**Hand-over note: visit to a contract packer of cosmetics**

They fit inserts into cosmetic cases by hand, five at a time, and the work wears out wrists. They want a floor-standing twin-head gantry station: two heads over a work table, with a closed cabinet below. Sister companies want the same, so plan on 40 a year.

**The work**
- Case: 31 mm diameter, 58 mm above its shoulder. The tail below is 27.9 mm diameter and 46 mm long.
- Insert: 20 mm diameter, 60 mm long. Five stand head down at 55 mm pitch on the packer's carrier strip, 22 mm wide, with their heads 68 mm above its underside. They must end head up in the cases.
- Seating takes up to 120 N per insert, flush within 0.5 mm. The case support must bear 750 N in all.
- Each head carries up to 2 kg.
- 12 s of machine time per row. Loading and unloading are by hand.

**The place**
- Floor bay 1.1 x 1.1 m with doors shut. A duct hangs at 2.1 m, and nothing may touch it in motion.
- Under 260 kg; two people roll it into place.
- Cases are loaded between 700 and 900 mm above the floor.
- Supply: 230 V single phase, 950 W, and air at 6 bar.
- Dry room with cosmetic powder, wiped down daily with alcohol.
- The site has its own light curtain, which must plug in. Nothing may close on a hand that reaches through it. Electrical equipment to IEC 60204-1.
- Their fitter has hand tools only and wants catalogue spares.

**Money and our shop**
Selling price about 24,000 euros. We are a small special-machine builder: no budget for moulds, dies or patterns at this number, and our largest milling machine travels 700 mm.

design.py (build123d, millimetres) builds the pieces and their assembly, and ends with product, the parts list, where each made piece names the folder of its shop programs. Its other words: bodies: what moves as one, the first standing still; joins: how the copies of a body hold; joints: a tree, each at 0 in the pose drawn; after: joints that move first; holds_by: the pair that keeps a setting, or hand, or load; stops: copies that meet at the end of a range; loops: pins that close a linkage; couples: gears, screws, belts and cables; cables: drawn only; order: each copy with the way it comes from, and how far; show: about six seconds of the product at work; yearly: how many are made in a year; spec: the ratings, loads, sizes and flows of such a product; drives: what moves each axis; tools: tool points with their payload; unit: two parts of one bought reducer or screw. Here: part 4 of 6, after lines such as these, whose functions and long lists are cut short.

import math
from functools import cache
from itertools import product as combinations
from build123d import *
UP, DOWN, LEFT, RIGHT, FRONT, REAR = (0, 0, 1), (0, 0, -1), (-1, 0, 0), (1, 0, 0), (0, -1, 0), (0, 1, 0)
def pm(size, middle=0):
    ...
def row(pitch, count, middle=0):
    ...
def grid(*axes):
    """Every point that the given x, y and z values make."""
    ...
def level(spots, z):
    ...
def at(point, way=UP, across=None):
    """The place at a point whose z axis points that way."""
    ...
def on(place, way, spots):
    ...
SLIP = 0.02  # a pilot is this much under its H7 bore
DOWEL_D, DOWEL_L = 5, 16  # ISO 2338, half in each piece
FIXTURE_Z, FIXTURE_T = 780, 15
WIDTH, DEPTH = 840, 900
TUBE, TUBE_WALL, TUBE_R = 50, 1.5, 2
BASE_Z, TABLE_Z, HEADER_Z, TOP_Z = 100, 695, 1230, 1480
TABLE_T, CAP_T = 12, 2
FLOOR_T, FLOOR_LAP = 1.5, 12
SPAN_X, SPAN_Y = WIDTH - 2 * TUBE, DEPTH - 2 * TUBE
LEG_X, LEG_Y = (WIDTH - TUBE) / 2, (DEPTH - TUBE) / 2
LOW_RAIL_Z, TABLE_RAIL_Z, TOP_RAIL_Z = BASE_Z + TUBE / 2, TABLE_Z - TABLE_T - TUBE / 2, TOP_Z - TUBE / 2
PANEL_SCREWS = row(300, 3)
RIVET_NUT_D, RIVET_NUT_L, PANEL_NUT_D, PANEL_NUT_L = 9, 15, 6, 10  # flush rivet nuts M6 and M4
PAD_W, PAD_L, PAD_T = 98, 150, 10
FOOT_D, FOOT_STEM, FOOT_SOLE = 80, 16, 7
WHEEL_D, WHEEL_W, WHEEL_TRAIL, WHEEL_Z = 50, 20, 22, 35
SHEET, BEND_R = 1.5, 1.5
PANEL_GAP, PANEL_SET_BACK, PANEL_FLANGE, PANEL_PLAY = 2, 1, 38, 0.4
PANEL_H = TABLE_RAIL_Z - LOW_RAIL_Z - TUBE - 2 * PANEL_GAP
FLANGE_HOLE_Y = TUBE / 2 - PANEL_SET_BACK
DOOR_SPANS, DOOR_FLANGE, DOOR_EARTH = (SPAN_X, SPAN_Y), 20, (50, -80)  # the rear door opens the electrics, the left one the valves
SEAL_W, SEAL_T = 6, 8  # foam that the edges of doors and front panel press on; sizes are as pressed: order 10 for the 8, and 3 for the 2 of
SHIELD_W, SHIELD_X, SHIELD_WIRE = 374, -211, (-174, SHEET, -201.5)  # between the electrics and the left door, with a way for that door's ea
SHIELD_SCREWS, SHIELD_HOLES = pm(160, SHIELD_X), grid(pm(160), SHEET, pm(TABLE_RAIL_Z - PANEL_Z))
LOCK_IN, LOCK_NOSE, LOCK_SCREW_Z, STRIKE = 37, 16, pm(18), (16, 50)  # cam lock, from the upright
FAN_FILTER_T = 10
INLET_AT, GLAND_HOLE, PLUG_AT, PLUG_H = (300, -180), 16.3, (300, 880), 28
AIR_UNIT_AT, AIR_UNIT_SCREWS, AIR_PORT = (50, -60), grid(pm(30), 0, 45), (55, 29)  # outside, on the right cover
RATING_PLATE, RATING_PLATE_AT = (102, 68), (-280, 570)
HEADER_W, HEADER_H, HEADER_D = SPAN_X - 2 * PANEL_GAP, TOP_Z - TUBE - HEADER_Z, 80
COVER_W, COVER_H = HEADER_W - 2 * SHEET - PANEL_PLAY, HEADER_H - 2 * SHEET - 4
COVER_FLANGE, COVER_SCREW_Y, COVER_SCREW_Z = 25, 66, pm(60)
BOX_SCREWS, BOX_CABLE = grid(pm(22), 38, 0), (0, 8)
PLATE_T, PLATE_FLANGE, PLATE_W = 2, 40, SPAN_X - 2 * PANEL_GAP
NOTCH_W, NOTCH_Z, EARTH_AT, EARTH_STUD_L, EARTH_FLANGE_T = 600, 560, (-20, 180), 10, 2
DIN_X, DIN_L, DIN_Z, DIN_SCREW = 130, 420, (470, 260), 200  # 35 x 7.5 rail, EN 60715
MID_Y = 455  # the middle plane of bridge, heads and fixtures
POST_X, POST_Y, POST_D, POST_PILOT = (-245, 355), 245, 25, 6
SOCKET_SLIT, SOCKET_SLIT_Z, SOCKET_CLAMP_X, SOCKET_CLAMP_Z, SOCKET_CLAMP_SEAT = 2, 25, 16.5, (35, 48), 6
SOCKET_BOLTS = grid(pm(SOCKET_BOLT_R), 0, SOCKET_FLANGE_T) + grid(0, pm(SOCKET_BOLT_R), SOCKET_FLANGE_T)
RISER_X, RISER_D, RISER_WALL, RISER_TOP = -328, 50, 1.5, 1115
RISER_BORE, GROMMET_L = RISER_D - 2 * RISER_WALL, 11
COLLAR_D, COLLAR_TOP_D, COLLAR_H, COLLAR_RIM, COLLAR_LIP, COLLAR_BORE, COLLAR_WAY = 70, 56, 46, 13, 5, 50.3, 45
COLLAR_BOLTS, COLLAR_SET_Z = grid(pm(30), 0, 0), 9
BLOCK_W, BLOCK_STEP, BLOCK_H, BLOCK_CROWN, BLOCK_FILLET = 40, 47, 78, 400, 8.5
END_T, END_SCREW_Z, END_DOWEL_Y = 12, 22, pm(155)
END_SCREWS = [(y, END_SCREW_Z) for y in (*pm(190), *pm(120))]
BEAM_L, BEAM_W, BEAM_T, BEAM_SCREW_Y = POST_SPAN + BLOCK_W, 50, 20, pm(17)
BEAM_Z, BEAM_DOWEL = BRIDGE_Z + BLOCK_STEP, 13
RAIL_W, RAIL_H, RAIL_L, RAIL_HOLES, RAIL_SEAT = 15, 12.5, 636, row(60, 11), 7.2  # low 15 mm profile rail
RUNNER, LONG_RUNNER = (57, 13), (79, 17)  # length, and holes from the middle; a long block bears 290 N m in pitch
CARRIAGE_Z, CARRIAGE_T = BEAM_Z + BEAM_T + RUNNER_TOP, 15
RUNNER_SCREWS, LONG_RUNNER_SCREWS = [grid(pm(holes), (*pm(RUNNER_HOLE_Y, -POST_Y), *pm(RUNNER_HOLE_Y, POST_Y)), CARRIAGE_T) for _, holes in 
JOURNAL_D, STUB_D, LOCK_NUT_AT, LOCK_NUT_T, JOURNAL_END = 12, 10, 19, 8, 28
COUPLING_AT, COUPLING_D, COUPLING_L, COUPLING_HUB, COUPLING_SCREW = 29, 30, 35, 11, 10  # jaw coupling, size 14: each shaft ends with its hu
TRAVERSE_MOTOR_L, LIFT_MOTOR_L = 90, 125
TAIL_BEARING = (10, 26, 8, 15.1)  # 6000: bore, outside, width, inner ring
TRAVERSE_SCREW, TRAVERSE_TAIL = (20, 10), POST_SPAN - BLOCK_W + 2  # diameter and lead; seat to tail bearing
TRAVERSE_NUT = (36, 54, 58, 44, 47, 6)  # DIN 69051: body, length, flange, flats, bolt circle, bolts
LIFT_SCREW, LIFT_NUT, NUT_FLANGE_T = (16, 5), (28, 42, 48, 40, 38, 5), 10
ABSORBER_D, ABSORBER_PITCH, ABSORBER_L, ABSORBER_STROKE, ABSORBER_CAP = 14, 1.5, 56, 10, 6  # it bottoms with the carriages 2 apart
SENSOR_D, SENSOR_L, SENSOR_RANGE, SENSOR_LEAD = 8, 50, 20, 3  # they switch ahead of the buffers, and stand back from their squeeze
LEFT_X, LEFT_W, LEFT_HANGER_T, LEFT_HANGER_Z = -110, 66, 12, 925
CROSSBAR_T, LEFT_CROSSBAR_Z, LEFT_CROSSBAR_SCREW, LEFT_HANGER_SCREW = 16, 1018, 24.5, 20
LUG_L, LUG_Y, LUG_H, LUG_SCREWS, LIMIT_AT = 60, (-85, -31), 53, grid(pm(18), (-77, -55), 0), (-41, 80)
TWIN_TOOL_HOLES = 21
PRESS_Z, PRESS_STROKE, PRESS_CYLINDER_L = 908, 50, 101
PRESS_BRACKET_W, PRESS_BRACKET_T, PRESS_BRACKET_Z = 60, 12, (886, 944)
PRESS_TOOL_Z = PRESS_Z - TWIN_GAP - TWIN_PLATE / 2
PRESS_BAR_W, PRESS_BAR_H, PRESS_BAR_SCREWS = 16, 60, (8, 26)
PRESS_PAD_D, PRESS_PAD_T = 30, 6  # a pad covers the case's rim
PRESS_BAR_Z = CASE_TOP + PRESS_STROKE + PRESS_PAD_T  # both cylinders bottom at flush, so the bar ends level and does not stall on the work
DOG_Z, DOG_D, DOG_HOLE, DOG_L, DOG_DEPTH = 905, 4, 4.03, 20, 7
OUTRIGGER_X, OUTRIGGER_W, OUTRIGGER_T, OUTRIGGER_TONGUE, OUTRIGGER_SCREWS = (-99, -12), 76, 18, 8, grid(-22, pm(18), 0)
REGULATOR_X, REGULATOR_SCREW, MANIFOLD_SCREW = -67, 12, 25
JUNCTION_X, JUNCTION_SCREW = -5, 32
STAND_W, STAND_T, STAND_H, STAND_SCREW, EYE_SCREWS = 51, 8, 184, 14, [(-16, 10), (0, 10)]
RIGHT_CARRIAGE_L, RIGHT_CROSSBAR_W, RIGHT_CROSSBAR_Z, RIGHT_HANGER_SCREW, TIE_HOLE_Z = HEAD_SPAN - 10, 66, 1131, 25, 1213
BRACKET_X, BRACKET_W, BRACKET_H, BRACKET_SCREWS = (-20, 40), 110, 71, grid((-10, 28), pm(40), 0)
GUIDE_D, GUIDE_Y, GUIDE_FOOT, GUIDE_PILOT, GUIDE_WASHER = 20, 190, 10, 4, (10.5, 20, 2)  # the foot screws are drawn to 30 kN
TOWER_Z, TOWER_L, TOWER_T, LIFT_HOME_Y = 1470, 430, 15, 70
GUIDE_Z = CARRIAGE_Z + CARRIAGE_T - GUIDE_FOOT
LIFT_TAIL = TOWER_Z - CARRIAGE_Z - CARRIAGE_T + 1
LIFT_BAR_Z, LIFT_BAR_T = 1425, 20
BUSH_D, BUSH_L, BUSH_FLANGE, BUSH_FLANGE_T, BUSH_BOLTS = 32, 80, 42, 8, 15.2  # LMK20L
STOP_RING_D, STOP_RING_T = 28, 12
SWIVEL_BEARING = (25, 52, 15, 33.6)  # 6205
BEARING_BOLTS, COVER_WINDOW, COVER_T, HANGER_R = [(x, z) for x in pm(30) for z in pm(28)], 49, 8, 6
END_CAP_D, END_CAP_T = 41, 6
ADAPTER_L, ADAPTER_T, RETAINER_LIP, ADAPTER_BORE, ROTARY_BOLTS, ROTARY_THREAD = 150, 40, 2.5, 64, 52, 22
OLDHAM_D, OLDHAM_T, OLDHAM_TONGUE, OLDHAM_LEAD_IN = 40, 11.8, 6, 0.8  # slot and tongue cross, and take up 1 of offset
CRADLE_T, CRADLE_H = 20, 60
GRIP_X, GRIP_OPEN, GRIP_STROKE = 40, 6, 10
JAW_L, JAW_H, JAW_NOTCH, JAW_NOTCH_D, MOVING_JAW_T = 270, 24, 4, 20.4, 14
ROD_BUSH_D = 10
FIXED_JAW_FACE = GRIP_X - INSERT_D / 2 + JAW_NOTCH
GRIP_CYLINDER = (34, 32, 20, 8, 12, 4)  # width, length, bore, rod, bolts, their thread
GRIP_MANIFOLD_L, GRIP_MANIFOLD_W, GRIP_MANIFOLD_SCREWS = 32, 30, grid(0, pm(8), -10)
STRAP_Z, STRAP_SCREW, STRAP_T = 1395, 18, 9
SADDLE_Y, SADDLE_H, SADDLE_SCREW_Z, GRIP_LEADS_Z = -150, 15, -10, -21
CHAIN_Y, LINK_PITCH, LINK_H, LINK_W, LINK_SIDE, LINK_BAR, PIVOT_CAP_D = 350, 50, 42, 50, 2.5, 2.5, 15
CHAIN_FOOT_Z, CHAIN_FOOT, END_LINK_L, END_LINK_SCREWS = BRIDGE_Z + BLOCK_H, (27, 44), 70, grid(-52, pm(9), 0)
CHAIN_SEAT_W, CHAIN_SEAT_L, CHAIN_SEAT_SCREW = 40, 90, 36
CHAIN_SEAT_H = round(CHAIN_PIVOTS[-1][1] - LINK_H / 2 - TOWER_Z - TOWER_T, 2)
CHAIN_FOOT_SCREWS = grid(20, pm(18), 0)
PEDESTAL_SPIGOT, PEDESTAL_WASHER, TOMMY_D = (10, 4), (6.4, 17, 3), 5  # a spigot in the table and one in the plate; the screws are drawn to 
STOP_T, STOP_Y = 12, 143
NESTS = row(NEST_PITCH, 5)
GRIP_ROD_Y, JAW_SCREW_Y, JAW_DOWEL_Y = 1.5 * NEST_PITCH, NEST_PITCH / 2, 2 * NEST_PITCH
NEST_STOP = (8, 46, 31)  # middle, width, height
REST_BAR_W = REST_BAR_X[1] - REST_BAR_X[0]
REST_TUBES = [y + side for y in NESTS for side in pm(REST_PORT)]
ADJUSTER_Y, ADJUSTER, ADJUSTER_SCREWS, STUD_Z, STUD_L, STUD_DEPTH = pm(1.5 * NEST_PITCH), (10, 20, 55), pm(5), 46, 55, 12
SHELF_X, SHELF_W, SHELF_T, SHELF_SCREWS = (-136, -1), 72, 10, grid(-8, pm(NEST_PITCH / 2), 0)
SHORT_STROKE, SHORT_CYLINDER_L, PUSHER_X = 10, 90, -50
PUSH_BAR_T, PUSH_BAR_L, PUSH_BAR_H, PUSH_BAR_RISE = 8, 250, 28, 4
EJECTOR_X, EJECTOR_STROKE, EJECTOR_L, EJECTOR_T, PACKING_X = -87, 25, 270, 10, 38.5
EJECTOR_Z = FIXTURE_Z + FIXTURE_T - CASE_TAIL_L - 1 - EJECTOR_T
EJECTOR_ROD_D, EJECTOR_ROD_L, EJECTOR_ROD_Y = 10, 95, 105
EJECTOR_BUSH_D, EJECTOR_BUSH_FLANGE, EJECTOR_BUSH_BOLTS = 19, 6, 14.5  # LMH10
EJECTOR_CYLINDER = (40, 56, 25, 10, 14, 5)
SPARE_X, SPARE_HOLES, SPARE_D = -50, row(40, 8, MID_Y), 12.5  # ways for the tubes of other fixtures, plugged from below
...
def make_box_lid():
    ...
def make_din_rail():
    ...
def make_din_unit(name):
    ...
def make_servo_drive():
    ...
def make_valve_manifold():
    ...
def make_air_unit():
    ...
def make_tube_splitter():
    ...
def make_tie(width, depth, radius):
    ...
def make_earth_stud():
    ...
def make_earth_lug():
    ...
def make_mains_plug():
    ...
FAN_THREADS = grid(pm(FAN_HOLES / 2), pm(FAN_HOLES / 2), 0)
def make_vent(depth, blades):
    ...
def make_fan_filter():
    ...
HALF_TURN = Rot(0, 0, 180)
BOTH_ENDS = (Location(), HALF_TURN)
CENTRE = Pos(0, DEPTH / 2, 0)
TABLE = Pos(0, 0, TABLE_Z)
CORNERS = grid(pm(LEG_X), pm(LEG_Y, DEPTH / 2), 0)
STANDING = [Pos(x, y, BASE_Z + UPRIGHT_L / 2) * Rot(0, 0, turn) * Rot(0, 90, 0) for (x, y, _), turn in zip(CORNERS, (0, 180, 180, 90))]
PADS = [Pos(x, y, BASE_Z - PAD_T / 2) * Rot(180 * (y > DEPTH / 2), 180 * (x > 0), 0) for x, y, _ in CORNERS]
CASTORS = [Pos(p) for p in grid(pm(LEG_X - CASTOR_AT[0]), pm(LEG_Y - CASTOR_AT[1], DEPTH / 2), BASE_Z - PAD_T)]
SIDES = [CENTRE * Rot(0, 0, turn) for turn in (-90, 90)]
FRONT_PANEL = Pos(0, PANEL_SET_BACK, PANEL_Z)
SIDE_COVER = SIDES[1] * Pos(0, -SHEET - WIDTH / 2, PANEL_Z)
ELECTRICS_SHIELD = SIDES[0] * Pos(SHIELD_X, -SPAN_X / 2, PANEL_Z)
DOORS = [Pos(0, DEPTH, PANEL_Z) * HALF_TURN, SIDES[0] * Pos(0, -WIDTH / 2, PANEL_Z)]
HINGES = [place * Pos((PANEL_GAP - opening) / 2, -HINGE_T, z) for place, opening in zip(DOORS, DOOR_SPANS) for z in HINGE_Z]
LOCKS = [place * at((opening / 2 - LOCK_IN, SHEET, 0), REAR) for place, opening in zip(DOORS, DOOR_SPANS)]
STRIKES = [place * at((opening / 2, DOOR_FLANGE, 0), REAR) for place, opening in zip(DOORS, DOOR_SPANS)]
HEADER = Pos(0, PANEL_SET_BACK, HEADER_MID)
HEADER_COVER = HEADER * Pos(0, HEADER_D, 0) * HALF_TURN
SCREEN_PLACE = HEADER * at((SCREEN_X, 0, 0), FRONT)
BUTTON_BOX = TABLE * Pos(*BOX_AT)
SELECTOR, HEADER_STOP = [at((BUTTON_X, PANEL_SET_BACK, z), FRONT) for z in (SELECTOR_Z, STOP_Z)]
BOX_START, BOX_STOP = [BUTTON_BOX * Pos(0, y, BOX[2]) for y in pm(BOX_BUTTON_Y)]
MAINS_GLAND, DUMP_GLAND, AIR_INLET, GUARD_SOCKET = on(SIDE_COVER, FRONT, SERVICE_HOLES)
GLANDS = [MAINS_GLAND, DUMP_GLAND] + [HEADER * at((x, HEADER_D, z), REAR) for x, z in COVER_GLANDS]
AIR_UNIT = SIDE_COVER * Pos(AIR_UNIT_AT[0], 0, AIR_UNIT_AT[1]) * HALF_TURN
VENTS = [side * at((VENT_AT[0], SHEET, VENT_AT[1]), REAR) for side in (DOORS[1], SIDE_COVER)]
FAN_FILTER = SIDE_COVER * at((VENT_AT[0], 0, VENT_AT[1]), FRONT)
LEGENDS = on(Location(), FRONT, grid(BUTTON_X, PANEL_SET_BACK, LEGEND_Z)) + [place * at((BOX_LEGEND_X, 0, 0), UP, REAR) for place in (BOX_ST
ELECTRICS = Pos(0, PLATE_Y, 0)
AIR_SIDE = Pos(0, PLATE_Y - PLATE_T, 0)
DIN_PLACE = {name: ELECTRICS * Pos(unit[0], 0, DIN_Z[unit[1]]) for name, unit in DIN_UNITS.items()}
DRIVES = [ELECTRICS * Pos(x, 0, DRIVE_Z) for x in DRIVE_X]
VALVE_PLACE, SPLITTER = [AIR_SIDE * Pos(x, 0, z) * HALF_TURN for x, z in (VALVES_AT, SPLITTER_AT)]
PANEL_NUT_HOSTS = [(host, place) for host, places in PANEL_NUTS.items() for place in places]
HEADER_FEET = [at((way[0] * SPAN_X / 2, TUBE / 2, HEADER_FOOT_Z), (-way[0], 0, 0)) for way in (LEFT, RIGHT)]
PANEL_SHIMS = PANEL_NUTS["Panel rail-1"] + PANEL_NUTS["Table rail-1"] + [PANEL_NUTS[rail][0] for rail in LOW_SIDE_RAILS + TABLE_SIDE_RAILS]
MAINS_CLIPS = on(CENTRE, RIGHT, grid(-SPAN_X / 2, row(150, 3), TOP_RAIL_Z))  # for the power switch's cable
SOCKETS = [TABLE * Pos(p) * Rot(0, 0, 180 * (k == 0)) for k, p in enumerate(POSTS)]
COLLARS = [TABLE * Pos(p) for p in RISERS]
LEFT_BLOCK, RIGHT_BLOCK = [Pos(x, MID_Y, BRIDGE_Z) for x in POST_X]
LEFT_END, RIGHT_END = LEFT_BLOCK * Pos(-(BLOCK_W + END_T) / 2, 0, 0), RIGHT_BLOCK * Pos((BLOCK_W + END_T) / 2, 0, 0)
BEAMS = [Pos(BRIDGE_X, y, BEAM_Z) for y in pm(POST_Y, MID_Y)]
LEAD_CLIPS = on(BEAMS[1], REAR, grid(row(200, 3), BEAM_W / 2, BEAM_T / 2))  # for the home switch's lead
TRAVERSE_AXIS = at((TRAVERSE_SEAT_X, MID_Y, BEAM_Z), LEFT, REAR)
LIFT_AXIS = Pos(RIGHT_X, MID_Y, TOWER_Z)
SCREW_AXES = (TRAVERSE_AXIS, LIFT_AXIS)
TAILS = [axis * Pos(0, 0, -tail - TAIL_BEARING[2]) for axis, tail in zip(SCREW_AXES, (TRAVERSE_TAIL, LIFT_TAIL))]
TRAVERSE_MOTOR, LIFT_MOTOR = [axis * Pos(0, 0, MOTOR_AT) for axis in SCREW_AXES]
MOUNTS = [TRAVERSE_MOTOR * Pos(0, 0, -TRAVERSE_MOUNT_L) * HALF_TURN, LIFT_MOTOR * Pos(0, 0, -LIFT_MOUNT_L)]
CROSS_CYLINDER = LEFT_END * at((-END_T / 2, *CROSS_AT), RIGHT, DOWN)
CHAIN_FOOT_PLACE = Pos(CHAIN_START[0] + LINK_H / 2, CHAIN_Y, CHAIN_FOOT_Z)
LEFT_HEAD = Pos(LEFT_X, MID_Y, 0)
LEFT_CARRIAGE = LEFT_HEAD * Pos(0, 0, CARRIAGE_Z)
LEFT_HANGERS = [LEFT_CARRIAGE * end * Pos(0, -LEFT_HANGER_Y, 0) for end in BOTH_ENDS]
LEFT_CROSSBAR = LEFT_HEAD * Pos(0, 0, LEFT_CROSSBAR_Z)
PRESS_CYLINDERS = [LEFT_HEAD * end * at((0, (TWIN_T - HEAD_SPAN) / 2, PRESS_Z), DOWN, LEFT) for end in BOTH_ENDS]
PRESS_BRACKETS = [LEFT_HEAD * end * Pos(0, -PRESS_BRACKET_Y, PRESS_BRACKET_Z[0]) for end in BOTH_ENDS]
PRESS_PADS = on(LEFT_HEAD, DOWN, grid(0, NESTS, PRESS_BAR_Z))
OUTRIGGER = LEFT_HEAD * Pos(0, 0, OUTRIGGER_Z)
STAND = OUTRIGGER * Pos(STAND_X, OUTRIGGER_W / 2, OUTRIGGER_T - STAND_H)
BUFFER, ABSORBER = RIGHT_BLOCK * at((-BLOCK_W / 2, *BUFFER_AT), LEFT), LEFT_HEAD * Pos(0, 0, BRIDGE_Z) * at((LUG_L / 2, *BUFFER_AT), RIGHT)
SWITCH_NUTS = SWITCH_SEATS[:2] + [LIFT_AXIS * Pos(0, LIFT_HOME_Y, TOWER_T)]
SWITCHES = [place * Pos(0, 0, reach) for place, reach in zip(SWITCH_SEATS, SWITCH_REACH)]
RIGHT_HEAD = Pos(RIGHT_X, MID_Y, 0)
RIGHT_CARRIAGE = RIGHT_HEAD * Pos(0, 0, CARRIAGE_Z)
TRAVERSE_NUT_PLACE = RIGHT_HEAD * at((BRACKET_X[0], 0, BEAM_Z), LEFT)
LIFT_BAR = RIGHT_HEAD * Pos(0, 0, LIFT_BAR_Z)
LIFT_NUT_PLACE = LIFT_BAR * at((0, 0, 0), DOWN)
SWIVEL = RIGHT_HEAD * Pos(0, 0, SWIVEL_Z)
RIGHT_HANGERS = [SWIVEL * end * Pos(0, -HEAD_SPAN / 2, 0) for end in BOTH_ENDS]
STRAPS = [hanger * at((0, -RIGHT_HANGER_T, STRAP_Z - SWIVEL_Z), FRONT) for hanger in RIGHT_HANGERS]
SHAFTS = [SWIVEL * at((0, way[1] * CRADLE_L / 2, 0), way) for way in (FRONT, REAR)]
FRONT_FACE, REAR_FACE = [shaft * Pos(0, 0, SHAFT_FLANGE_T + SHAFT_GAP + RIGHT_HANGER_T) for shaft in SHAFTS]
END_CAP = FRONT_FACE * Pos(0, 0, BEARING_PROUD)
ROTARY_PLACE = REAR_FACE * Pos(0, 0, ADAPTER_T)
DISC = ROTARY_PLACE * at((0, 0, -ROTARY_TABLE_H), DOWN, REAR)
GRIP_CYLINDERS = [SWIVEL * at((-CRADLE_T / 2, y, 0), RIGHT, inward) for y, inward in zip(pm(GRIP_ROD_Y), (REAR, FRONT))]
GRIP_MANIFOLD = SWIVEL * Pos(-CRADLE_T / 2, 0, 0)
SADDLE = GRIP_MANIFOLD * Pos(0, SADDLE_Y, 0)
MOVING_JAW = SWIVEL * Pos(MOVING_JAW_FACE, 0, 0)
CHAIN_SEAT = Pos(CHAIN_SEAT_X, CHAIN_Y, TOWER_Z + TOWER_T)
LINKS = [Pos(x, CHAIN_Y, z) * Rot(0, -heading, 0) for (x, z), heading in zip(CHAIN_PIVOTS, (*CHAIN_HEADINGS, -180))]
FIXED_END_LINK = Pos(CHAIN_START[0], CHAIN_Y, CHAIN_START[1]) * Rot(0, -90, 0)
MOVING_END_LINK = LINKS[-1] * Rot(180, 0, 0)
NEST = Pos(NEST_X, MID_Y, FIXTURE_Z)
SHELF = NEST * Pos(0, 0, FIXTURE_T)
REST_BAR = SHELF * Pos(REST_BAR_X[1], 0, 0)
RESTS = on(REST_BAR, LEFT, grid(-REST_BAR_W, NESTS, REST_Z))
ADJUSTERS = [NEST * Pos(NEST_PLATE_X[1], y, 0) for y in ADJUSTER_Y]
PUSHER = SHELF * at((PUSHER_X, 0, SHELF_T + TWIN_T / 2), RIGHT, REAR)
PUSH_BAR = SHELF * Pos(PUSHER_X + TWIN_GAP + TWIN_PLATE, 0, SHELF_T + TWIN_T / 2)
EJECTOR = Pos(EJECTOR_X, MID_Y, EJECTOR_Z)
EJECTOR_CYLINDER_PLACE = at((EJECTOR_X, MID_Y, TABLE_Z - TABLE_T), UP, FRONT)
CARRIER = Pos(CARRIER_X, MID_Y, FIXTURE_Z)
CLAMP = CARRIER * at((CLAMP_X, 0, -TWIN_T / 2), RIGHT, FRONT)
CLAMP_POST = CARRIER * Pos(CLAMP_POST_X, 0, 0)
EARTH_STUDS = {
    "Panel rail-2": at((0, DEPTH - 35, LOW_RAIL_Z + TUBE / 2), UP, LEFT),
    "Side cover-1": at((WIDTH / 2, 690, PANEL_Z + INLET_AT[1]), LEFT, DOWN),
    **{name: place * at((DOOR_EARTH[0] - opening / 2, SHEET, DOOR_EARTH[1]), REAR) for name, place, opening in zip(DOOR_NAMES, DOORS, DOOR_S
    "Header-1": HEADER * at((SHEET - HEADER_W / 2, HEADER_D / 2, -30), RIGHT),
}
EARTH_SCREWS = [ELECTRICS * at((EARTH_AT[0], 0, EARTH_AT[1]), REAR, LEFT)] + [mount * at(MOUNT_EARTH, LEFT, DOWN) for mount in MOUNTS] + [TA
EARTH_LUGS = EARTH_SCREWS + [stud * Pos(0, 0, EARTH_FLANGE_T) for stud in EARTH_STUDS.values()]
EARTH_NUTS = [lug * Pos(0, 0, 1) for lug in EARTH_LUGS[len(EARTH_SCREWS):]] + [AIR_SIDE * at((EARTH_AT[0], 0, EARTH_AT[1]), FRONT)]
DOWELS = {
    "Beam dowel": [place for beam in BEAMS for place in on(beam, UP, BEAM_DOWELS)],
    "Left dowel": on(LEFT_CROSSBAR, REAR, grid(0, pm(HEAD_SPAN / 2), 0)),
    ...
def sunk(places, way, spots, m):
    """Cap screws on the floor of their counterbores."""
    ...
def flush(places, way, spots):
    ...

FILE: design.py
def plain(places, way, spots):
    return [p for place in (places if isinstance(places, (list, tuple)) else [places]) for p in on(place, way, spots)]


def end_screws(place, way):
    return sunk(place, way, [(way[0] * END_T / 2, y, z) for y, z in END_SCREWS], 6)


# Black screws are 12.9, the rest A2-70; those on the bridge, the heads and the fixtures are set with thread-locker.
PANEL_SCREW = "ISO7380 M4x12"
SCREWS = {
    "Table screw": ("ISO10642 M6x25", flush(TABLE, UP, TABLE_SCREWS)),
    "Front panel screw": (PANEL_SCREW, [p for way in (UP, DOWN) for p in on(FRONT_PANEL, way, grid(PANEL_SCREWS, FLANGE_HOLE_Y, way[2] * (SHEET - PANEL_H / 2)))]),
    "Side cover screw": (PANEL_SCREW, plain(SIDE_COVER, FRONT, COVER_SCREWS)),
    "Shield screw": (PANEL_SCREW, plain(ELECTRICS_SHIELD, REAR, SHIELD_HOLES)),
    "Frame leaf screw": ("ISO10642 M4x12", flush(HINGES, FRONT, leaf_screws(-1))),
    "Door leaf screw": ("ISO10642 M4x12", flush(HINGES, FRONT, leaf_screws(1))),
    "Lock screw": ("ISO7380 M4x10", plain(LOCKS, DOWN, level(LOCK_THREADS, -SHEET))),
    "Header screw": (PANEL_SCREW, plain(HEADER, DOWN, grid(PANEL_SCREWS, FLANGE_HOLE_Y, HEADER_H / 2 - SHEET))),
    "Header foot screw": (PANEL_SCREW, [foot * Pos(0, 0, PANEL_GAP + SHEET) for foot in HEADER_FEET]),

    "Header cover screw": (PANEL_SCREW, [p for way in (LEFT, RIGHT) for p in on(HEADER, way, grid(way[0] * HEADER_W / 2, COVER_SCREW_Y, COVER_SCREW_Z))]),
    "Backplate screw": (PANEL_SCREW, [p for way in (LEFT, RIGHT) for p in on(CENTRE, way, grid(way[0] * (PLATE_T - PLATE_W / 2), 0, (LOW_RAIL_Z, TABLE_RAIL_Z)))]),
    "DIN rail screw": ("ISO7380 M4x10", plain(ELECTRICS * Pos(0, 1, 0), REAR, DIN_SCREWS)),
    "Drive screw": ("ISO4762 M4x12", plain(ELECTRICS * Pos(0, 3, 0), REAR, DRIVE_SCREWS)),
    "Valve screw": ("ISO4762 M4x12", plain(AIR_SIDE * Pos(0, -3, 0), FRONT, AIR_SCREWS)),
    "Air unit screw": ("ISO4762 M4x12", plain(AIR_UNIT * Pos(0, 3, 0), REAR, AIR_UNIT_SCREWS)),
    "Earth screw": ("ISO4762 M4x8", [lug * Pos(0, 0, 1) for lug in EARTH_SCREWS]),
    "Vent screw": ("ISO7380 M4x10", plain(DOORS[1], FRONT, FAN_SCREWS)),
    "Fan screw": ("ISO7380 M4x20", plain(FAN_FILTER, UP, level(FAN_THREADS, FAN_FILTER_T))),
    "Screen screw": ("ISO4762 M4x8", plain(SCREEN_PLACE * Pos(0, 0, -2), DOWN, SCREEN_THREADS)),
    "Box screw": ("ISO4762 M4x20", plain(BUTTON_BOX, DOWN, level(BOX_SCREWS, -TABLE_T))),
    "Socket screw": ("ISO4762 M6x16", plain(SOCKETS, UP, SOCKET_BOLTS)),
    "Socket clamp screw": ("ISO4762 M4x16", plain(SOCKETS, FRONT, grid(SOCKET_CLAMP_X, -SOCKET_CLAMP_SEAT, SOCKET_CLAMP_Z))),
    "Collar screw": ("ISO4762 M4x20", plain(COLLARS, DOWN, level(COLLAR_BOLTS, -TABLE_T))),
    "Riser set screw": ("ISO4026 M5x10", plain(COLLARS, REAR, grid(0, RISER_D / 2 + 10, COLLAR_SET_Z))),
    "Post screw": ("ISO4762 M10x50", sunk((LEFT_BLOCK, RIGHT_BLOCK), UP, grid(0, pm(POST_Y), BLOCK_STEP), 10)),
    "Beam screw": ("ISO4762 M6x25", sunk(BEAMS, UP, BEAM_SCREWS, 6)),
    "Rail screw": ("ISO4762 M4x16", plain(BEAMS, UP, grid(RAIL_HOLES, 0, BEAM_T + RAIL_SEAT))),
    "End plate screw": ("ISO4762 M6x20", end_screws(LEFT_END, LEFT) + end_screws(RIGHT_END, RIGHT)),
    "Traverse unit screw": ("ISO4762 M4x16", plain(TRAVERSE_AXIS, DOWN, UNIT_SCREWS)),
    "Traverse motor screw": ("ISO4762 M5x50", plain(TRAVERSE_MOTOR, UP, MOTOR_SCREWS)),
    "Cross cylinder screw": ("ISO4762 M6x20", sunk(LEFT_END, RIGHT, CROSS_SCREWS, 6)),
    "Chain foot screw": ("ISO4762 M5x50", sunk(CHAIN_FOOT_PLACE, UP, level(CHAIN_FOOT_SCREWS, CHAIN_FOOT[1]), 5)),
    "Fixed link screw": ("ISO10642 M5x16", flush(FIXED_END_LINK, UP, end_link_screws(-1))),
    "Link cheek screw": ("ISO7380 M3x10", [p for side in (FRONT, REAR) for p in on(FIXED_END_LINK, side, cheek_screws(side))]),
    "Left block screw": ("ISO4762 M4x16", sunk(LEFT_CARRIAGE, UP, RUNNER_SCREWS, 4)),
    "Lug screw": ("ISO4762 M5x20", sunk(LEFT_CARRIAGE, UP, level(LUG_SCREWS, CARRIAGE_T), 5)),
    "Left hanger screw": ("ISO4762 M5x20", sunk(LEFT_CARRIAGE, UP, LEFT_HANGER_SCREWS, 5)),
    "Left crossbar screw": ("ISO4762 M5x20", sunk(LEFT_HANGERS, FRONT, grid(pm(LEFT_CROSSBAR_SCREW), -LEFT_HANGER_T / 2, LEFT_CROSSBAR_Z - CARRIAGE_Z), 5)),
    "Press cylinder screw": ("ISO4762 M4x30", sunk(PRESS_CYLINDERS, REAR, TWIN_SCREWS, 4)),
    "Outrigger screw": ("ISO4762 M5x20", plain(OUTRIGGER, DOWN, OUTRIGGER_SCREWS)),
    "Regulator screw": ("ISO4762 M4x20", sunk(OUTRIGGER, DOWN, grid(REGULATOR_X, pm(REGULATOR_SCREW), 0), 4)),
    "Manifold screw": ("ISO4762 M4x20", sunk(OUTRIGGER, UP, grid(pm(MANIFOLD_SCREW, REGULATOR_X), 0, OUTRIGGER_T), 4)),
    "Junction screw": ("ISO4762 M4x20", sunk(LEFT_CROSSBAR, DOWN, grid(JUNCTION_X, pm(JUNCTION_SCREW), -CROSSBAR_T / 2), 4)),
    "Stand screw": ("ISO4762 M5x16", plain(STAND, REAR, grid(pm(STAND_SCREW), STAND_T, STAND_H - OUTRIGGER_T / 2))),
    "Row sensor screw": ("ISO4762 M4x12", sunk(STAND, FRONT, [(x, 0, z) for x, z in EYE_SCREWS], 4)),
    "Press bracket screw": ("ISO4762 M4x25", plain(PRESS_BRACKETS, REAR, grid(pm(TWIN_TOOL_HOLES), PRESS_BRACKET_T, PRESS_TOOL_Z - PRESS_BRACKET_Z[0]))),
    "Press bar screw": ("ISO4762 M5x20", sunk(PRESS_BRACKETS, FRONT, grid(0, 0, [PRESS_BAR_Z + z - PRESS_BRACKET_Z[0] for z in PRESS_BAR_SCREWS]), 5)),
    "Press pad screw": ("ISO10642 M4x16", flush(PRESS_PADS, UP, grid(0, 0, PRESS_PAD_T))),
    "Right block screw": ("ISO4762 M4x16", sunk(RIGHT_CARRIAGE, UP, LONG_RUNNER_SCREWS, 4)),
    "Bracket screw": ("ISO4762 M6x20", sunk(RIGHT_CARRIAGE, UP, level(BRACKET_SCREWS, CARRIAGE_T), 6)),
    "Traverse nut screw": ("ISO4762 M6x20", plain(TRAVERSE_NUT_PLACE, UP, nut_bolts(TRAVERSE_NUT, NUT_FLANGE_T))),
    "Guide foot screw": ("ISO4762 M10x30", plain(RIGHT_CARRIAGE, DOWN, level(GUIDES, -GUIDE_WASHER[2]))),
    "Guide head screw": ("ISO4762 M8x25", plain(LIFT_AXIS, UP, level(GUIDES, TOWER_T))),
    "Lift unit screw": ("ISO4762 M4x16", plain(LIFT_AXIS, DOWN, UNIT_SCREWS)),
    "Lift motor screw": ("ISO4762 M5x90", plain(LIFT_MOTOR, UP, MOTOR_SCREWS)),
    "Chain seat screw": ("ISO4762 M5x30", sunk(CHAIN_SEAT, UP, grid(0, pm(CHAIN_SEAT_SCREW), CHAIN_SEAT_H), 5)),
    "Moving link screw": ("ISO10642 M5x16", flush(MOVING_END_LINK, UP, end_link_screws(1))),
    "Bush screw": ("ISO4762 M5x20", plain(LIFT_BAR, UP, level(BUSH_SCREWS, LIFT_BAR_T + BUSH_FLANGE_T))),
    "Lift nut screw": ("ISO4762 M5x20", plain(LIFT_NUT_PLACE, UP, nut_bolts(LIFT_NUT, NUT_FLANGE_T))),
    "Right hanger screw": ("ISO4762 M6x25", sunk(RIGHT_HANGERS, FRONT, RIGHT_HANGER_SCREWS, 6)),
    "Strap screw": ("ISO4762 M4x16", plain(STRAPS, UP, grid(pm(STRAP_SCREW), 0, STRAP_T))),
    "Cover screw": ("ISO4762 M5x16", sunk(FRONT_FACE, UP, level(BEARING_BOLTS, COVER_T), 5)),
    "Adapter screw": ("ISO4762 M5x45", sunk(REAR_FACE, UP, level(BEARING_BOLTS, ADAPTER_T), 5)),
    "Rotary screw": ("ISO4762 M8x55", sunk(ROTARY_PLACE, UP, ROTARY_SCREWS, 8)),
    "Disc screw": ("ISO4762 M5x12", sunk(DISC, UP, DISC_SCREWS, 5)),
    "Shaft screw": ("ISO4762 M6x16", sunk(SHAFTS, UP, SHAFT_SCREWS, 6)),
    "End cap screw": ("ISO10642 M4x16", flush(END_CAP, UP, grid(0, 0, END_CAP_T))),
    "Grip cylinder screw": ("ISO4762 M4x25", sunk(SWIVEL, RIGHT, GRIP_SCREWS, 4)),
    "Grip manifold screw": ("ISO4762 M4x40", plain(GRIP_MANIFOLD * Pos(-GRIP_MANIFOLD_L, 0, 0), LEFT, GRIP_MANIFOLD_SCREWS)),
    "Saddle screw": ("ISO4762 M4x25", plain(SADDLE, LEFT, grid(-SADDLE_H, 0, SADDLE_SCREW_Z))),
    "Fixed jaw screw": ("ISO4762 M5x30", sunk(SWIVEL, RIGHT, grid(FIXED_JAW_FACE, pm(JAW_SCREW_Y), 0), 5)),
    "Moving jaw screw": ("ISO4762 M4x20", sunk(MOVING_JAW, RIGHT, grid(MOVING_JAW_T, pm(GRIP_ROD_Y), 0), 4)),
    "Pedestal foot screw": ("ISO4762 M6x25", plain(TABLE, DOWN, level(PEDESTALS, -TABLE_T - PEDESTAL_WASHER[2]))),
    "Pedestal head screw": ("ISO4762 M6x20", sunk(Pos(0, 0, FIXTURE_Z), UP, level(PEDESTALS, FIXTURE_T), 6)),
    "Nest stop screw": ("ISO4762 M4x35", sunk(NEST * Pos(0, 0, NEST_STOP[2]), UP, stop_screws(NEST_STOP), 4)),
    "Carrier stop screw": ("ISO4762 M4x40", sunk(CARRIER * Pos(0, 0, CARRIER_STOP[2]), UP, stop_screws(CARRIER_STOP), 4)),
    "Rest set screw": ("ISO4026 M5x5", plain(REST_BAR, DOWN, grid(-REST_BAR_W / 2, NESTS, SLIP / 2))),
    "Shelf screw": ("ISO4762 M5x16", sunk(SHELF, UP, level(SHELF_SCREWS, SHELF_T), 5)),
    "Pusher screw": ("ISO4762 M4x30", sunk(PUSHER, REAR, TWIN_SCREWS, 4)),
    "Push bar screw": ("ISO4762 M4x12", sunk(PUSH_BAR, RIGHT, grid(PUSH_BAR_T, pm(TWIN_TOOL_HOLES), 0), 4)),
    "Adjuster screw": ("ISO4762 M4x20", plain(ADJUSTERS, RIGHT, grid(ADJUSTER[0], ADJUSTER_SCREWS, FIXTURE_T / 2))),
    "Adjuster stud": (f"ROD M6x{STUD_L}", plain(REST_BAR, RIGHT, grid(STUD_L - STUD_DEPTH, ADJUSTER_Y, STUD_Z - FIXTURE_T))),
    "Ejector bush screw": ("ISO4762 M4x16", plain(TABLE, UP, level(around(EJECTOR_RODS, grid(pm(EJECTOR_BUSH_BOLTS), 0)), EJECTOR_BUSH_FLANGE))),
    "Ejector cylinder screw": ("ISO10642 M5x20", flush(TABLE, UP, EJECTOR_BOLTS)),
    "Ejector rod screw": ("ISO4762 M5x16", sunk(EJECTOR, UP, grid(0, row(EJECTOR_ROD_Y, 3), EJECTOR_T), 5)),
    "Fence screw": ("ISO4762 M5x20", sunk(CARRIER, DOWN, FENCE_SCREWS, 5)),
    "Clamp cylinder screw": ("ISO4762 M4x30", sunk(CLAMP, REAR, TWIN_SCREWS, 4)),
    "Clamp post screw": ("ISO4762 M4x20", sunk(CLAMP_POST, RIGHT, CLAMP_POST_SCREWS, 4)),
}


def screws(name):
    kind, places = SCREWS[name]
    return copies(make_screw(kind), places)


def copies(piece, places):
    return [place * piece for place in places]


if __name__ == "__main__":
    panel_rail, legend_plate, gland, collar, shim = make_panel_rail(), make_legend_plate(), make_gland(), make_button_collar(), make_ring(4.3, 10, PANEL_GAP)
    elbow_piece, short_cylinder = make_speed_controller(5, PORT_L), make_twin_cylinder(SHORT_CYLINDER_L, SHORT_STROKE)
    short_rods, stud_nut = make_twin_rods(SHORT_STROKE, UP, TWIN_FACE_THREADS), make_nut(6, 10, 5.2)
    dowel = Pos(0, 0, -DOWEL_L / 2) * make_pin(DOWEL_D, DOWEL_L)
    assembly = Compound(children=[
        # frame
        *copies(make_front_upright(), STANDING[::2]),  # Front upright
        *copies(make_rear_upright(), STANDING[1::2]),  # Rear upright
        Pos(0, TUBE / 2, LOW_RAIL_Z) * panel_rail,  # Panel rail-1
        Pos(0, DEPTH - TUBE / 2, LOW_RAIL_Z) * Rot(90, 0, 0) * panel_rail,  # Panel rail-2
        Pos(0, TUBE / 2, TOP_RAIL_Z) * Rot(180, 0, 0) * panel_rail,  # Panel rail-3
        Pos(0, DEPTH - TUBE / 2, TOP_RAIL_Z) * make_top_rear_rail(),  # Top rear rail-1
        *copies(make_table_rail(), [Pos(0, y, TABLE_RAIL_Z) for y in pm(LEG_Y, DEPTH / 2)]),  # Table rail
        SIDES[0] * Pos(0, -LEG_X, LOW_RAIL_Z) * make_door_sill(),  # Door sill-1
        SIDES[1] * Pos(0, -LEG_X, LOW_RAIL_Z) * make_low_side_rail(),  # Low side rail-1
        SIDES[0] * Pos(0, -LEG_X, TABLE_RAIL_Z) * make_door_head_rail(),  # Door head rail-1
        SIDES[1] * Pos(0, -LEG_X, TABLE_RAIL_Z) * make_table_side_rail(),  # Table side rail-1
        *copies(make_door_strike(), STRIKES),  # Door strike
        *copies(make_top_side_rail(), [side * Pos(0, -LEG_X, TOP_RAIL_Z) for side in SIDES]),  # Top side rail
        *copies(make_upright_cap(), on(Location(), UP, level(CORNERS, TOP_Z - CAP_T))),  # Upright cap
        *copies(make_corner_pad(), PADS),  # Corner pad
        *copies(make_nut(FOOT_STEM, 24, 13), on(Location(), UP, level(CORNERS, BASE_Z))),  # Weld nut
        CENTRE * Pos(0, 0, BASE_Z - FLOOR_T) * make_floor(),  # Floor-1
        *copies(make_foot(), on(Location(), UP, CORNERS)),  # Levelling foot
        *copies(make_foot_sole(), on(Location(), UP, CORNERS)),  # Foot sole
        *copies(make_nut(FOOT_STEM, 24, 8), on(Location(), DOWN, level(CORNERS, BASE_Z - PAD_T))),  # Foot nut
        *copies(make_castor_fork(), CASTORS),  # Castor fork
        *copies(make_castor_wheel(), [castor * at((0, -WHEEL_TRAIL, WHEEL_DROP), RIGHT) for castor in CASTORS]),  # Castor wheel
        *copies(make_rivet_nut(6, RIVET_NUT_D, RIVET_NUT_L), on(TABLE, UP, level(TABLE_SCREWS, -TABLE_T))),  # Rivet nut
        *copies(make_rivet_nut(4, PANEL_NUT_D, PANEL_NUT_L), [place for _, place in PANEL_NUT_HOSTS]),  # Panel nut
        TABLE * make_table(),  # Table-1
        *copies(make_grommet(TUBE_HOLE_D), on(TABLE, DOWN, level(CABLE_WAYS, -TABLE_T))),  # Tube grommet
        *copies(make_grommet(RISER_BORE), on(TABLE, DOWN, level(RISERS, -TABLE_T)) + on(Location(), UP, level(RISERS, RISER_TOP))),  # Riser grommet
        *copies(make_hole_plug(SPARE_D), on(TABLE, DOWN, grid(SPARE_X, SPARE_HOLES, -TABLE_T)) + on(HEADER, DOWN, grid(PANEL_SCREWS, FLANGE_HOLE_Y, -HEADER_H / 2))),  # Hole plug
        *copies(make_hole_plug(REST_HOLE_D, TUBE_D), on(TABLE, DOWN, grid(REST_HOLE_X, [MID_Y + y for y in REST_TUBES], -TABLE_T))),  # Rest tube grommet
        # cabinet and header
        FRONT_PANEL * make_front_panel(),  # Front panel-1
        *copies(shim, PANEL_SHIMS),  # Panel shim
        SIDE_COVER * make_side_cover(),  # Side cover-1
        ELECTRICS_SHIELD * make_electrics_shield(),  # Electrics shield-1
        ELECTRICS_SHIELD * at(SHIELD_WIRE, REAR) * make_hole_plug(REST_HOLE_D, 3),  # Wire grommet-1
        DOORS[0] * make_rear_door(),  # Rear door-1
        DOORS[1] * make_side_door(),  # Side door-1
        FRONT_PANEL * Pos(0, PANEL_FLANGE, 0) * make_opening_seal(SPAN_X, 0),  # Front seal-1
        DOORS[0] * Pos(0, DOOR_FLANGE, 0) * make_opening_seal(SPAN_X, STRIKE[1]),  # Rear seal-1
        DOORS[1] * Pos(0, DOOR_FLANGE, 0) * make_opening_seal(SPAN_Y, STRIKE[1]),  # Side seal-1
        *copies(make_hinge_leaf(-1), HINGES),  # Frame hinge half
        *copies(make_hinge_leaf(1), HINGES),  # Door hinge half
        *copies(make_lock_case(), LOCKS),  # Lock case
        *copies(make_lock_cam(), LOCKS),  # Lock cam
        at((RATING_PLATE_AT[0], PANEL_SET_BACK, RATING_PLATE_AT[1]), FRONT) * make_rating_plate(),  # Rating plate-1
        HEADER * make_header(),  # Header-1
        *copies(shim, HEADER_FEET),  # Header spacer
        HEADER_COVER * make_header_cover(),  # Header cover-1
        *copies(make_cover_seal(), [HEADER * Pos(0, HEADER_D - SEAL_T / 2, z) for z in (COVER_H / 2, SHEET - HEADER_H / 2)]),  # Cover seal
        *copies(legend_plate, LEGENDS),  # Legend plate
        SCREEN_PLACE * make_touch_screen(),  # Touch screen-1
        SCREEN_PLACE * make_screen_glass(),  # Screen glass-1
        *copies(make_screen_clamp(), [SCREEN_PLACE * end for end in BOTH_ENDS]),  # Screen clamp
        SELECTOR * collar,  # Selector collar-1
        SELECTOR * Rot(0, 0, -50) * make_selector_knob(),  # Selector knob-1
        *copies(collar, (HEADER_STOP, BOX_STOP)),  # Stop collar
        *copies(make_mushroom_head(), (HEADER_STOP, BOX_STOP)),  # Mushroom head
        BOX_START * collar,  # Start collar-1
        BOX_START * make_start_button(),  # Start button-1
        SELECTOR * make_contact_block(),  # Power switch-1
        *copies(make_contact_block(), (HEADER_STOP, BOX_START, BOX_STOP)),  # Contact block
        BUTTON_BOX * make_box_base(),  # Box base-1
        BUTTON_BOX * make_box_lid(),  # Box lid-1
        *copies(gland, GLANDS),  # Cable gland
        AIR_INLET * make_air_inlet(),  # Air inlet-1
        GUARD_SOCKET * make_guard_socket(),  # Guard socket-1
        *copies(make_nut(16, 19, 5), [place * at((0, 0, -SHEET), DOWN) for place in GLANDS + [AIR_INLET, GUARD_SOCKET]]),  # Gland nut
        VENTS[0] * make_vent(14, 0),  # Outlet filter-1
        VENTS[1] * make_vent(25, 7),  # Fan-1
        FAN_FILTER * make_fan_filter(),  # Inlet filter-1
        ELECTRICS * HALF_TURN * make_backplate(),  # Backplate-1
        ELECTRICS * Pos(0, 0, NOTCH_Z) * make_edge_strip(),  # Edge strip-1
        *copies(make_din_rail(), [ELECTRICS * Pos(DIN_X, 0, z) for z in DIN_Z]),  # DIN rail
        DIN_PLACE["Breaker"] * make_din_unit("Breaker"),  # Breaker-1
        DIN_PLACE["Contactor"] * make_din_unit("Contactor"),  # Contactor-1
        DIN_PLACE["Safety relay"] * make_din_unit("Safety relay"),  # Safety relay-1
        DIN_PLACE["Guard relay"] * make_din_unit("Guard relay"),  # Guard relay-1
        DIN_PLACE["PLC"] * make_din_unit("PLC"),  # PLC-1
        DIN_PLACE["Mains filter"] * make_din_unit("Mains filter"),  # Mains filter-1
        DIN_PLACE["Power supply"] * make_din_unit("Power supply"),  # Power supply-1
        DIN_PLACE["Terminal strip"] * make_din_unit("Terminal strip"),  # Terminal strip-1
        *copies(make_servo_drive(), DRIVES),  # Servo drive

        VALVE_PLACE * make_valve_manifold(),  # Valve manifold-1
        AIR_UNIT * make_air_unit(),  # Air unit-1
        SPLITTER * make_tube_splitter(),  # Tube splitter-1
        *copies(make_earth_stud(), EARTH_STUDS.values()),  # Earth stud
        *copies(make_earth_lug(), EARTH_LUGS),  # Earth lug
        *copies(make_nut(4, 7, 4), EARTH_NUTS),  # Earth nut
        Pos(*PLUG_AT) * make_mains_plug(),  # Mains plug-1
        # bridge
        *copies(make_post_socket(), SOCKETS),  # Post socket
        *copies(make_post(), SOCKETS),  # Post
        *copies(make_riser_collar(), COLLARS),  # Riser collar
        *copies(make_riser(), [place * Pos(0, 0, COLLAR_LIP) for place in COLLARS]),  # Riser
        LEFT_BLOCK * make_left_cross_block(),  # Left cross block-1
        RIGHT_BLOCK * make_right_cross_block(),  # Right cross block-1
        LEFT_END * make_left_end_plate(),  # Left end plate-1
        RIGHT_END * make_right_end_plate(),  # Right end plate-1
        *copies(make_beam(), BEAMS),  # Beam
        *copies(make_guide_rail(), [beam * Pos(0, 0, BEAM_T) for beam in BEAMS]),  # Guide rail
        *copies(make_lead_clip(4), LEAD_CLIPS),  # Lead clip
        *copies(make_lead_clip(8), MAINS_CLIPS),  # Cable clip
        *copies(make_rail_block(RUNNER), on(LEFT_HEAD, UP, grid(0, pm(POST_Y), BEAM_Z + BEAM_T))),  # Rail block
        *copies(make_rail_block(LONG_RUNNER), on(RIGHT_HEAD, UP, grid(0, pm(POST_Y), BEAM_Z + BEAM_T))),  # Long rail block
        # the two screw drives: traverse first, then lift
        TRAVERSE_AXIS * make_ball_screw(TRAVERSE_SCREW, TRAVERSE_TAIL),  # Traverse screw-1
        LIFT_AXIS * make_ball_screw(LIFT_SCREW, LIFT_TAIL),  # Lift screw-1
        TRAVERSE_NUT_PLACE * make_ball_nut(TRAVERSE_SCREW, TRAVERSE_NUT, DOWN),  # Traverse nut-1
        LIFT_NUT_PLACE * make_ball_nut(LIFT_SCREW, LIFT_NUT, UP),  # Lift nut-1
        *copies(make_bearing_unit(), SCREW_AXES),  # Bearing unit
        *copies(make_bearing_sleeve(), SCREW_AXES),  # Bearing unit inner rings
        *copies(make_nut(JOURNAL_D, 19, LOCK_NUT_T), [axis * Pos(0, 0, LOCK_NUT_AT) for axis in SCREW_AXES]),  # Lock nut
        *copies(make_ring(TAIL_BEARING[3] + 0.06, *TAIL_BEARING[1:3]), TAILS),  # Tail bearing outer ring
        *copies(make_ring(TAIL_BEARING[0], TAIL_BEARING[3], TAIL_BEARING[2]), TAILS),  # Tail bearing inner ring
        *copies(make_coupling(), [axis * Pos(0, 0, COUPLING_AT) for axis in SCREW_AXES]),  # Coupling
        MOUNTS[0] * make_traverse_mount(),  # Traverse mount-1
        MOUNTS[1] * make_lift_mount(),  # Lift mount-1
        TRAVERSE_MOTOR * Rot(0, 0, 90) * make_motor(TRAVERSE_MOTOR_L),  # Traverse motor-1
        TRAVERSE_MOTOR * make_motor_shaft(TRAVERSE_MOTOR_L),  # Traverse rotor-1
        LIFT_MOTOR * make_motor(LIFT_MOTOR_L),  # Lift motor-1
        LIFT_MOTOR * make_motor_shaft(LIFT_MOTOR_L),  # Lift rotor-1
        BUFFER * make_buffer(),  # Buffer-1
        ABSORBER * make_shock_absorber(),  # Shock absorber-1
        ABSORBER * make_nut(ABSORBER_D, 19, 6),  # Absorber nut-1
        *copies(make_proximity_switch(), SWITCHES),  # Proximity switch
        *copies(make_nut(SENSOR_D, 13, 4), SWITCH_NUTS),  # Switch nut
        # left head
        CROSS_CYLINDER * make_cross_cylinder(),  # Cross cylinder-1
        CROSS_CYLINDER * make_cross_rod(),  # Cross rod-1
        CROSS_CYLINDER * Pos(0, 0, CROSS_REACH) * make_floating_joint(),  # Floating joint-1
        LEFT_CARRIAGE * make_left_carriage(),  # Left carriage-1
        LEFT_CARRIAGE * make_cylinder_lug(),  # Cylinder lug-1
        *copies(make_left_hanger(), LEFT_HANGERS),  # Left hanger
        LEFT_CROSSBAR * make_left_crossbar(),  # Left crossbar-1
        *copies(make_twin_cylinder(PRESS_CYLINDER_L, PRESS_STROKE), PRESS_CYLINDERS),  # Press cylinder
        *copies(make_twin_rods(PRESS_STROKE, REAR, TWIN_SIDE_THREADS), PRESS_CYLINDERS),  # Press rods
        *copies(make_press_bracket(), PRESS_BRACKETS),  # Press bracket
        PRESS_BRACKETS[0] * at((PRESS_BRACKET_W / 2 - DOG_DEPTH, PRESS_BRACKET_T / 2, DOG_Z - PRESS_BRACKET_Z[0]), RIGHT) * make_pin(DOG_D, DOG_L),  # Dog pin-1
        LEFT_HEAD * Pos(0, 0, PRESS_BAR_Z) * make_press_bar(),  # Press bar-1
        *copies(make_press_pad(), PRESS_PADS),  # Press pad
        OUTRIGGER * make_outrigger(),  # Outrigger-1
        OUTRIGGER * Pos(REGULATOR_X, 0, OUTRIGGER_T) * make_press_regulator(),  # Press regulator-1
        OUTRIGGER * Pos(REGULATOR_X, 0, 0) * make_head_manifold(),  # Head manifold-1
        LEFT_CROSSBAR * Pos(JUNCTION_X, 0, CROSSBAR_T / 2) * make_junction_box(),  # Junction box-1
        STAND * make_sensor_stand(),  # Sensor stand-1
        STAND * Pos(0, STAND_T, 0) * make_row_sensor(),  # Row sensor-1
        # right head
        RIGHT_CARRIAGE * make_right_carriage(),  # Right carriage-1
        RIGHT_CARRIAGE * make_nut_bracket(),  # Nut bracket-1
        *copies(make_guide_rod(), on(RIGHT_HEAD, UP, level(GUIDES, GUIDE_Z))),  # Guide rod
        *copies(make_ring(*GUIDE_WASHER), on(RIGHT_CARRIAGE, DOWN, GUIDES)),  # Guide washer
        *copies(make_ring(GUIDE_D - 0.5, STOP_RING_D, STOP_RING_T), on(RIGHT_HEAD, UP, level(GUIDES, CARRIAGE_Z + CARRIAGE_T) + level(GUIDES, TOWER_Z - STOP_RING_T))),  # Stop ring
        LIFT_AXIS * make_tower_plate(),  # Tower plate-1
        LIFT_BAR * make_lift_bar(),  # Lift bar-1
        *copies(make_flange_bush(), on(LIFT_BAR, UP, level(GUIDES, LIFT_BAR_T))),  # Ball bush
        *copies(make_right_hanger(), RIGHT_HANGERS),  # Right hanger
        *copies(make_cable_strap(), STRAPS),  # Cable strap
        RIGHT_HEAD * Pos(0, 0, RIGHT_CROSSBAR_Z) * make_right_crossbar(),  # Right crossbar-1
        *copies(make_ring(SWIVEL_BEARING[3] + 0.06, *SWIVEL_BEARING[1:3]), [shaft * Pos(0, 0, SHAFT_SEAT) for shaft in SHAFTS]),  # Swivel bearing outer ring
        *copies(make_ring(SWIVEL_BEARING[0], SWIVEL_BEARING[3], SWIVEL_BEARING[2]), [shaft * Pos(0, 0, SHAFT_SEAT) for shaft in SHAFTS]),  # Swivel bearing inner ring
        FRONT_FACE * make_bearing_cover(),  # Bearing cover-1
        END_CAP * make_end_cap(),  # End cap-1
        REAR_FACE * make_rotary_adapter(),  # Rotary adapter-1
        ROTARY_PLACE * make_rotary_actuator(),  # Rotary actuator-1
        ROTARY_PLACE * make_rotary_table(),  # Rotary table-1
        DISC * make_drive_disc(),  # Drive disc-1
        SHAFTS[1] * Pos(0, 0, TONGUE_END - OLDHAM_TONGUE) * make_oldham_disc(),  # Oldham disc-1
        SHAFTS[0] * make_front_shaft(),  # Front shaft-1
        SHAFTS[1] * make_rear_shaft(),  # Rear shaft-1
        SWIVEL * make_swivel_beam(),  # Swivel beam-1
        SWIVEL * make_fixed_jaw(),  # Fixed jaw-1
        MOVING_JAW * make_moving_jaw(),  # Moving jaw-1
        *copies(make_grip_pad(), on(MOVING_JAW, RIGHT, grid(JAW_NOTCH, NESTS, 0))),  # Grip pad
        *copies(make_ring(GRIP_CYLINDER[3] + 2 * RUNNING, ROD_BUSH_D, CRADLE_T), GRIP_CYLINDERS),  # Rod bush
        *copies(make_compact_cylinder(GRIP_CYLINDER, GRIP_STROKE), GRIP_CYLINDERS),  # Grip cylinder
        *copies(make_compact_rod(GRIP_CYLINDER, GRIP_STROKE, GRIP_REACH), [place * Pos(0, 0, GRIP_STROKE) for place in GRIP_CYLINDERS]),  # Grip rod
        GRIP_MANIFOLD * make_grip_manifold(),  # Grip manifold-1
        SADDLE * make_cable_saddle(),  # Cable saddle-1
        # drag chain
        CHAIN_FOOT_PLACE * make_chain_foot(),  # Chain foot-1
        CHAIN_SEAT * make_chain_seat(),  # Chain seat-1
        FIXED_END_LINK * make_end_link(LINK_INNER_Y, -1),  # Fixed end link-1
        MOVING_END_LINK * make_end_link(LINK_OUTER_Y, 1),  # Moving end link-1
        *copies(make_chain_link(), LINKS[:-1]),  # Chain link
        *copies(make_pivot_cap(), [link * at((0, way[1] * LINK_W / 2, 0), way) for link in LINKS for way in (FRONT, REAR)]),  # Pivot cap
        # fixtures
        *copies(make_pedestal(), on(TABLE, UP, PEDESTALS)),  # Pedestal
        *copies(make_ring(*PEDESTAL_WASHER), on(TABLE, DOWN, level(PEDESTALS, -TABLE_T))),  # Pedestal washer
        NEST * make_nest_plate(),  # Nest plate-1
        SHELF * Pos(NEST_STOP[0], STOP_Y, 0) * make_nest_stop(),  # Nest stop-1
        REST_BAR * make_rest_bar(),  # Rest bar-1
        *copies(make_rest_cylinder(), RESTS),  # Rest cylinder
        *copies(make_rest_plunger(), RESTS),  # Rest plunger
        *copies(make_adjuster_bracket(), ADJUSTERS),  # Adjuster bracket
        *copies(stud_nut, [place * at((x, 0, STUD_Z), way) for x, way in ((0, LEFT), (ADJUSTER[0], RIGHT)) for place in ADJUSTERS]),  # Adjuster nut
        SHELF * make_pusher_shelf(),  # Pusher shelf-1
        *copies(short_cylinder, (PUSHER, CLAMP)),  # Short cylinder
        *copies(short_rods, (PUSHER, CLAMP * Pos(0, 0, SHORT_STROKE))),  # Short rods
        PUSH_BAR * make_push_bar(),  # Push bar-1
        PUSH_BAR * at((PUSH_BAR_T, 0, PUSH_BAR_RISE), RIGHT) * make_push_strip(),  # Push strip-1
        EJECTOR * make_ejector_bar(),  # Ejector bar-1
        *copies(make_ejector_rod(), on(Location(), UP, level(EJECTOR_RODS, EJECTOR_Z - EJECTOR_ROD_L))),  # Ejector rod
        *copies(make_ejector_bush(), on(TABLE, UP, EJECTOR_RODS)),  # Ejector bush
        EJECTOR_CYLINDER_PLACE * make_compact_cylinder(EJECTOR_CYLINDER, EJECTOR_STROKE),  # Ejector cylinder-1
        EJECTOR_CYLINDER_PLACE * make_compact_rod(EJECTOR_CYLINDER, EJECTOR_STROKE, EJECTOR_REACH),  # Ejector piston-1
        CARRIER * make_carrier_plate(),  # Carrier plate-1
        CARRIER * Pos(CARRIER_STOP[0], STOP_Y, FIXTURE_T) * make_carrier_stop(),  # Carrier stop-1
        CARRIER * Pos(0, 0, FIXTURE_T) * make_fence(),  # Fence-1
        CARRIER * Pos(0, 0, CLAMP_JAW_Z) * make_clamp_jaw(),  # Clamp jaw-1
        CLAMP_POST * make_clamp_post(),  # Clamp post-1
        # fittings and screws
        *copies(dowel, DOWELS["Beam dowel"]),  # Beam dowel
        *copies(dowel, DOWELS["Left dowel"]),  # Left dowel
        *copies(dowel, DOWELS["Right dowel"]),  # Right dowel
        *copies(dowel, DOWELS["End dowel"]),  # End dowel
        *copies(dowel, DOWELS["Jaw dowel"]),  # Jaw dowel
        *copies(make_tie(34, 16, 3), [FIXED_END_LINK * at((-40, 0, 5), RIGHT), LINKS[-1] * at((30, 0, 5), RIGHT)]),  # Chain tie
        at((RISER_X + 5, 234, 1145), (0.1, 0.8, 0.6), RIGHT) * make_tie(30, 24, 8),  # Bundle tie-1
        at((-244, 171, 1122), RIGHT, (0, 5, 3)) * make_tie(35, 10, 4),  # Loop tie-1
        Pos(226, 151, 1156) * make_tie(10, 9, 4),  # Lead tie-1
        at((-133, 421, 761), (-0.25, -0.45, 0.85), RIGHT) * make_tie(17, 10, 4),  # Tube tie-1
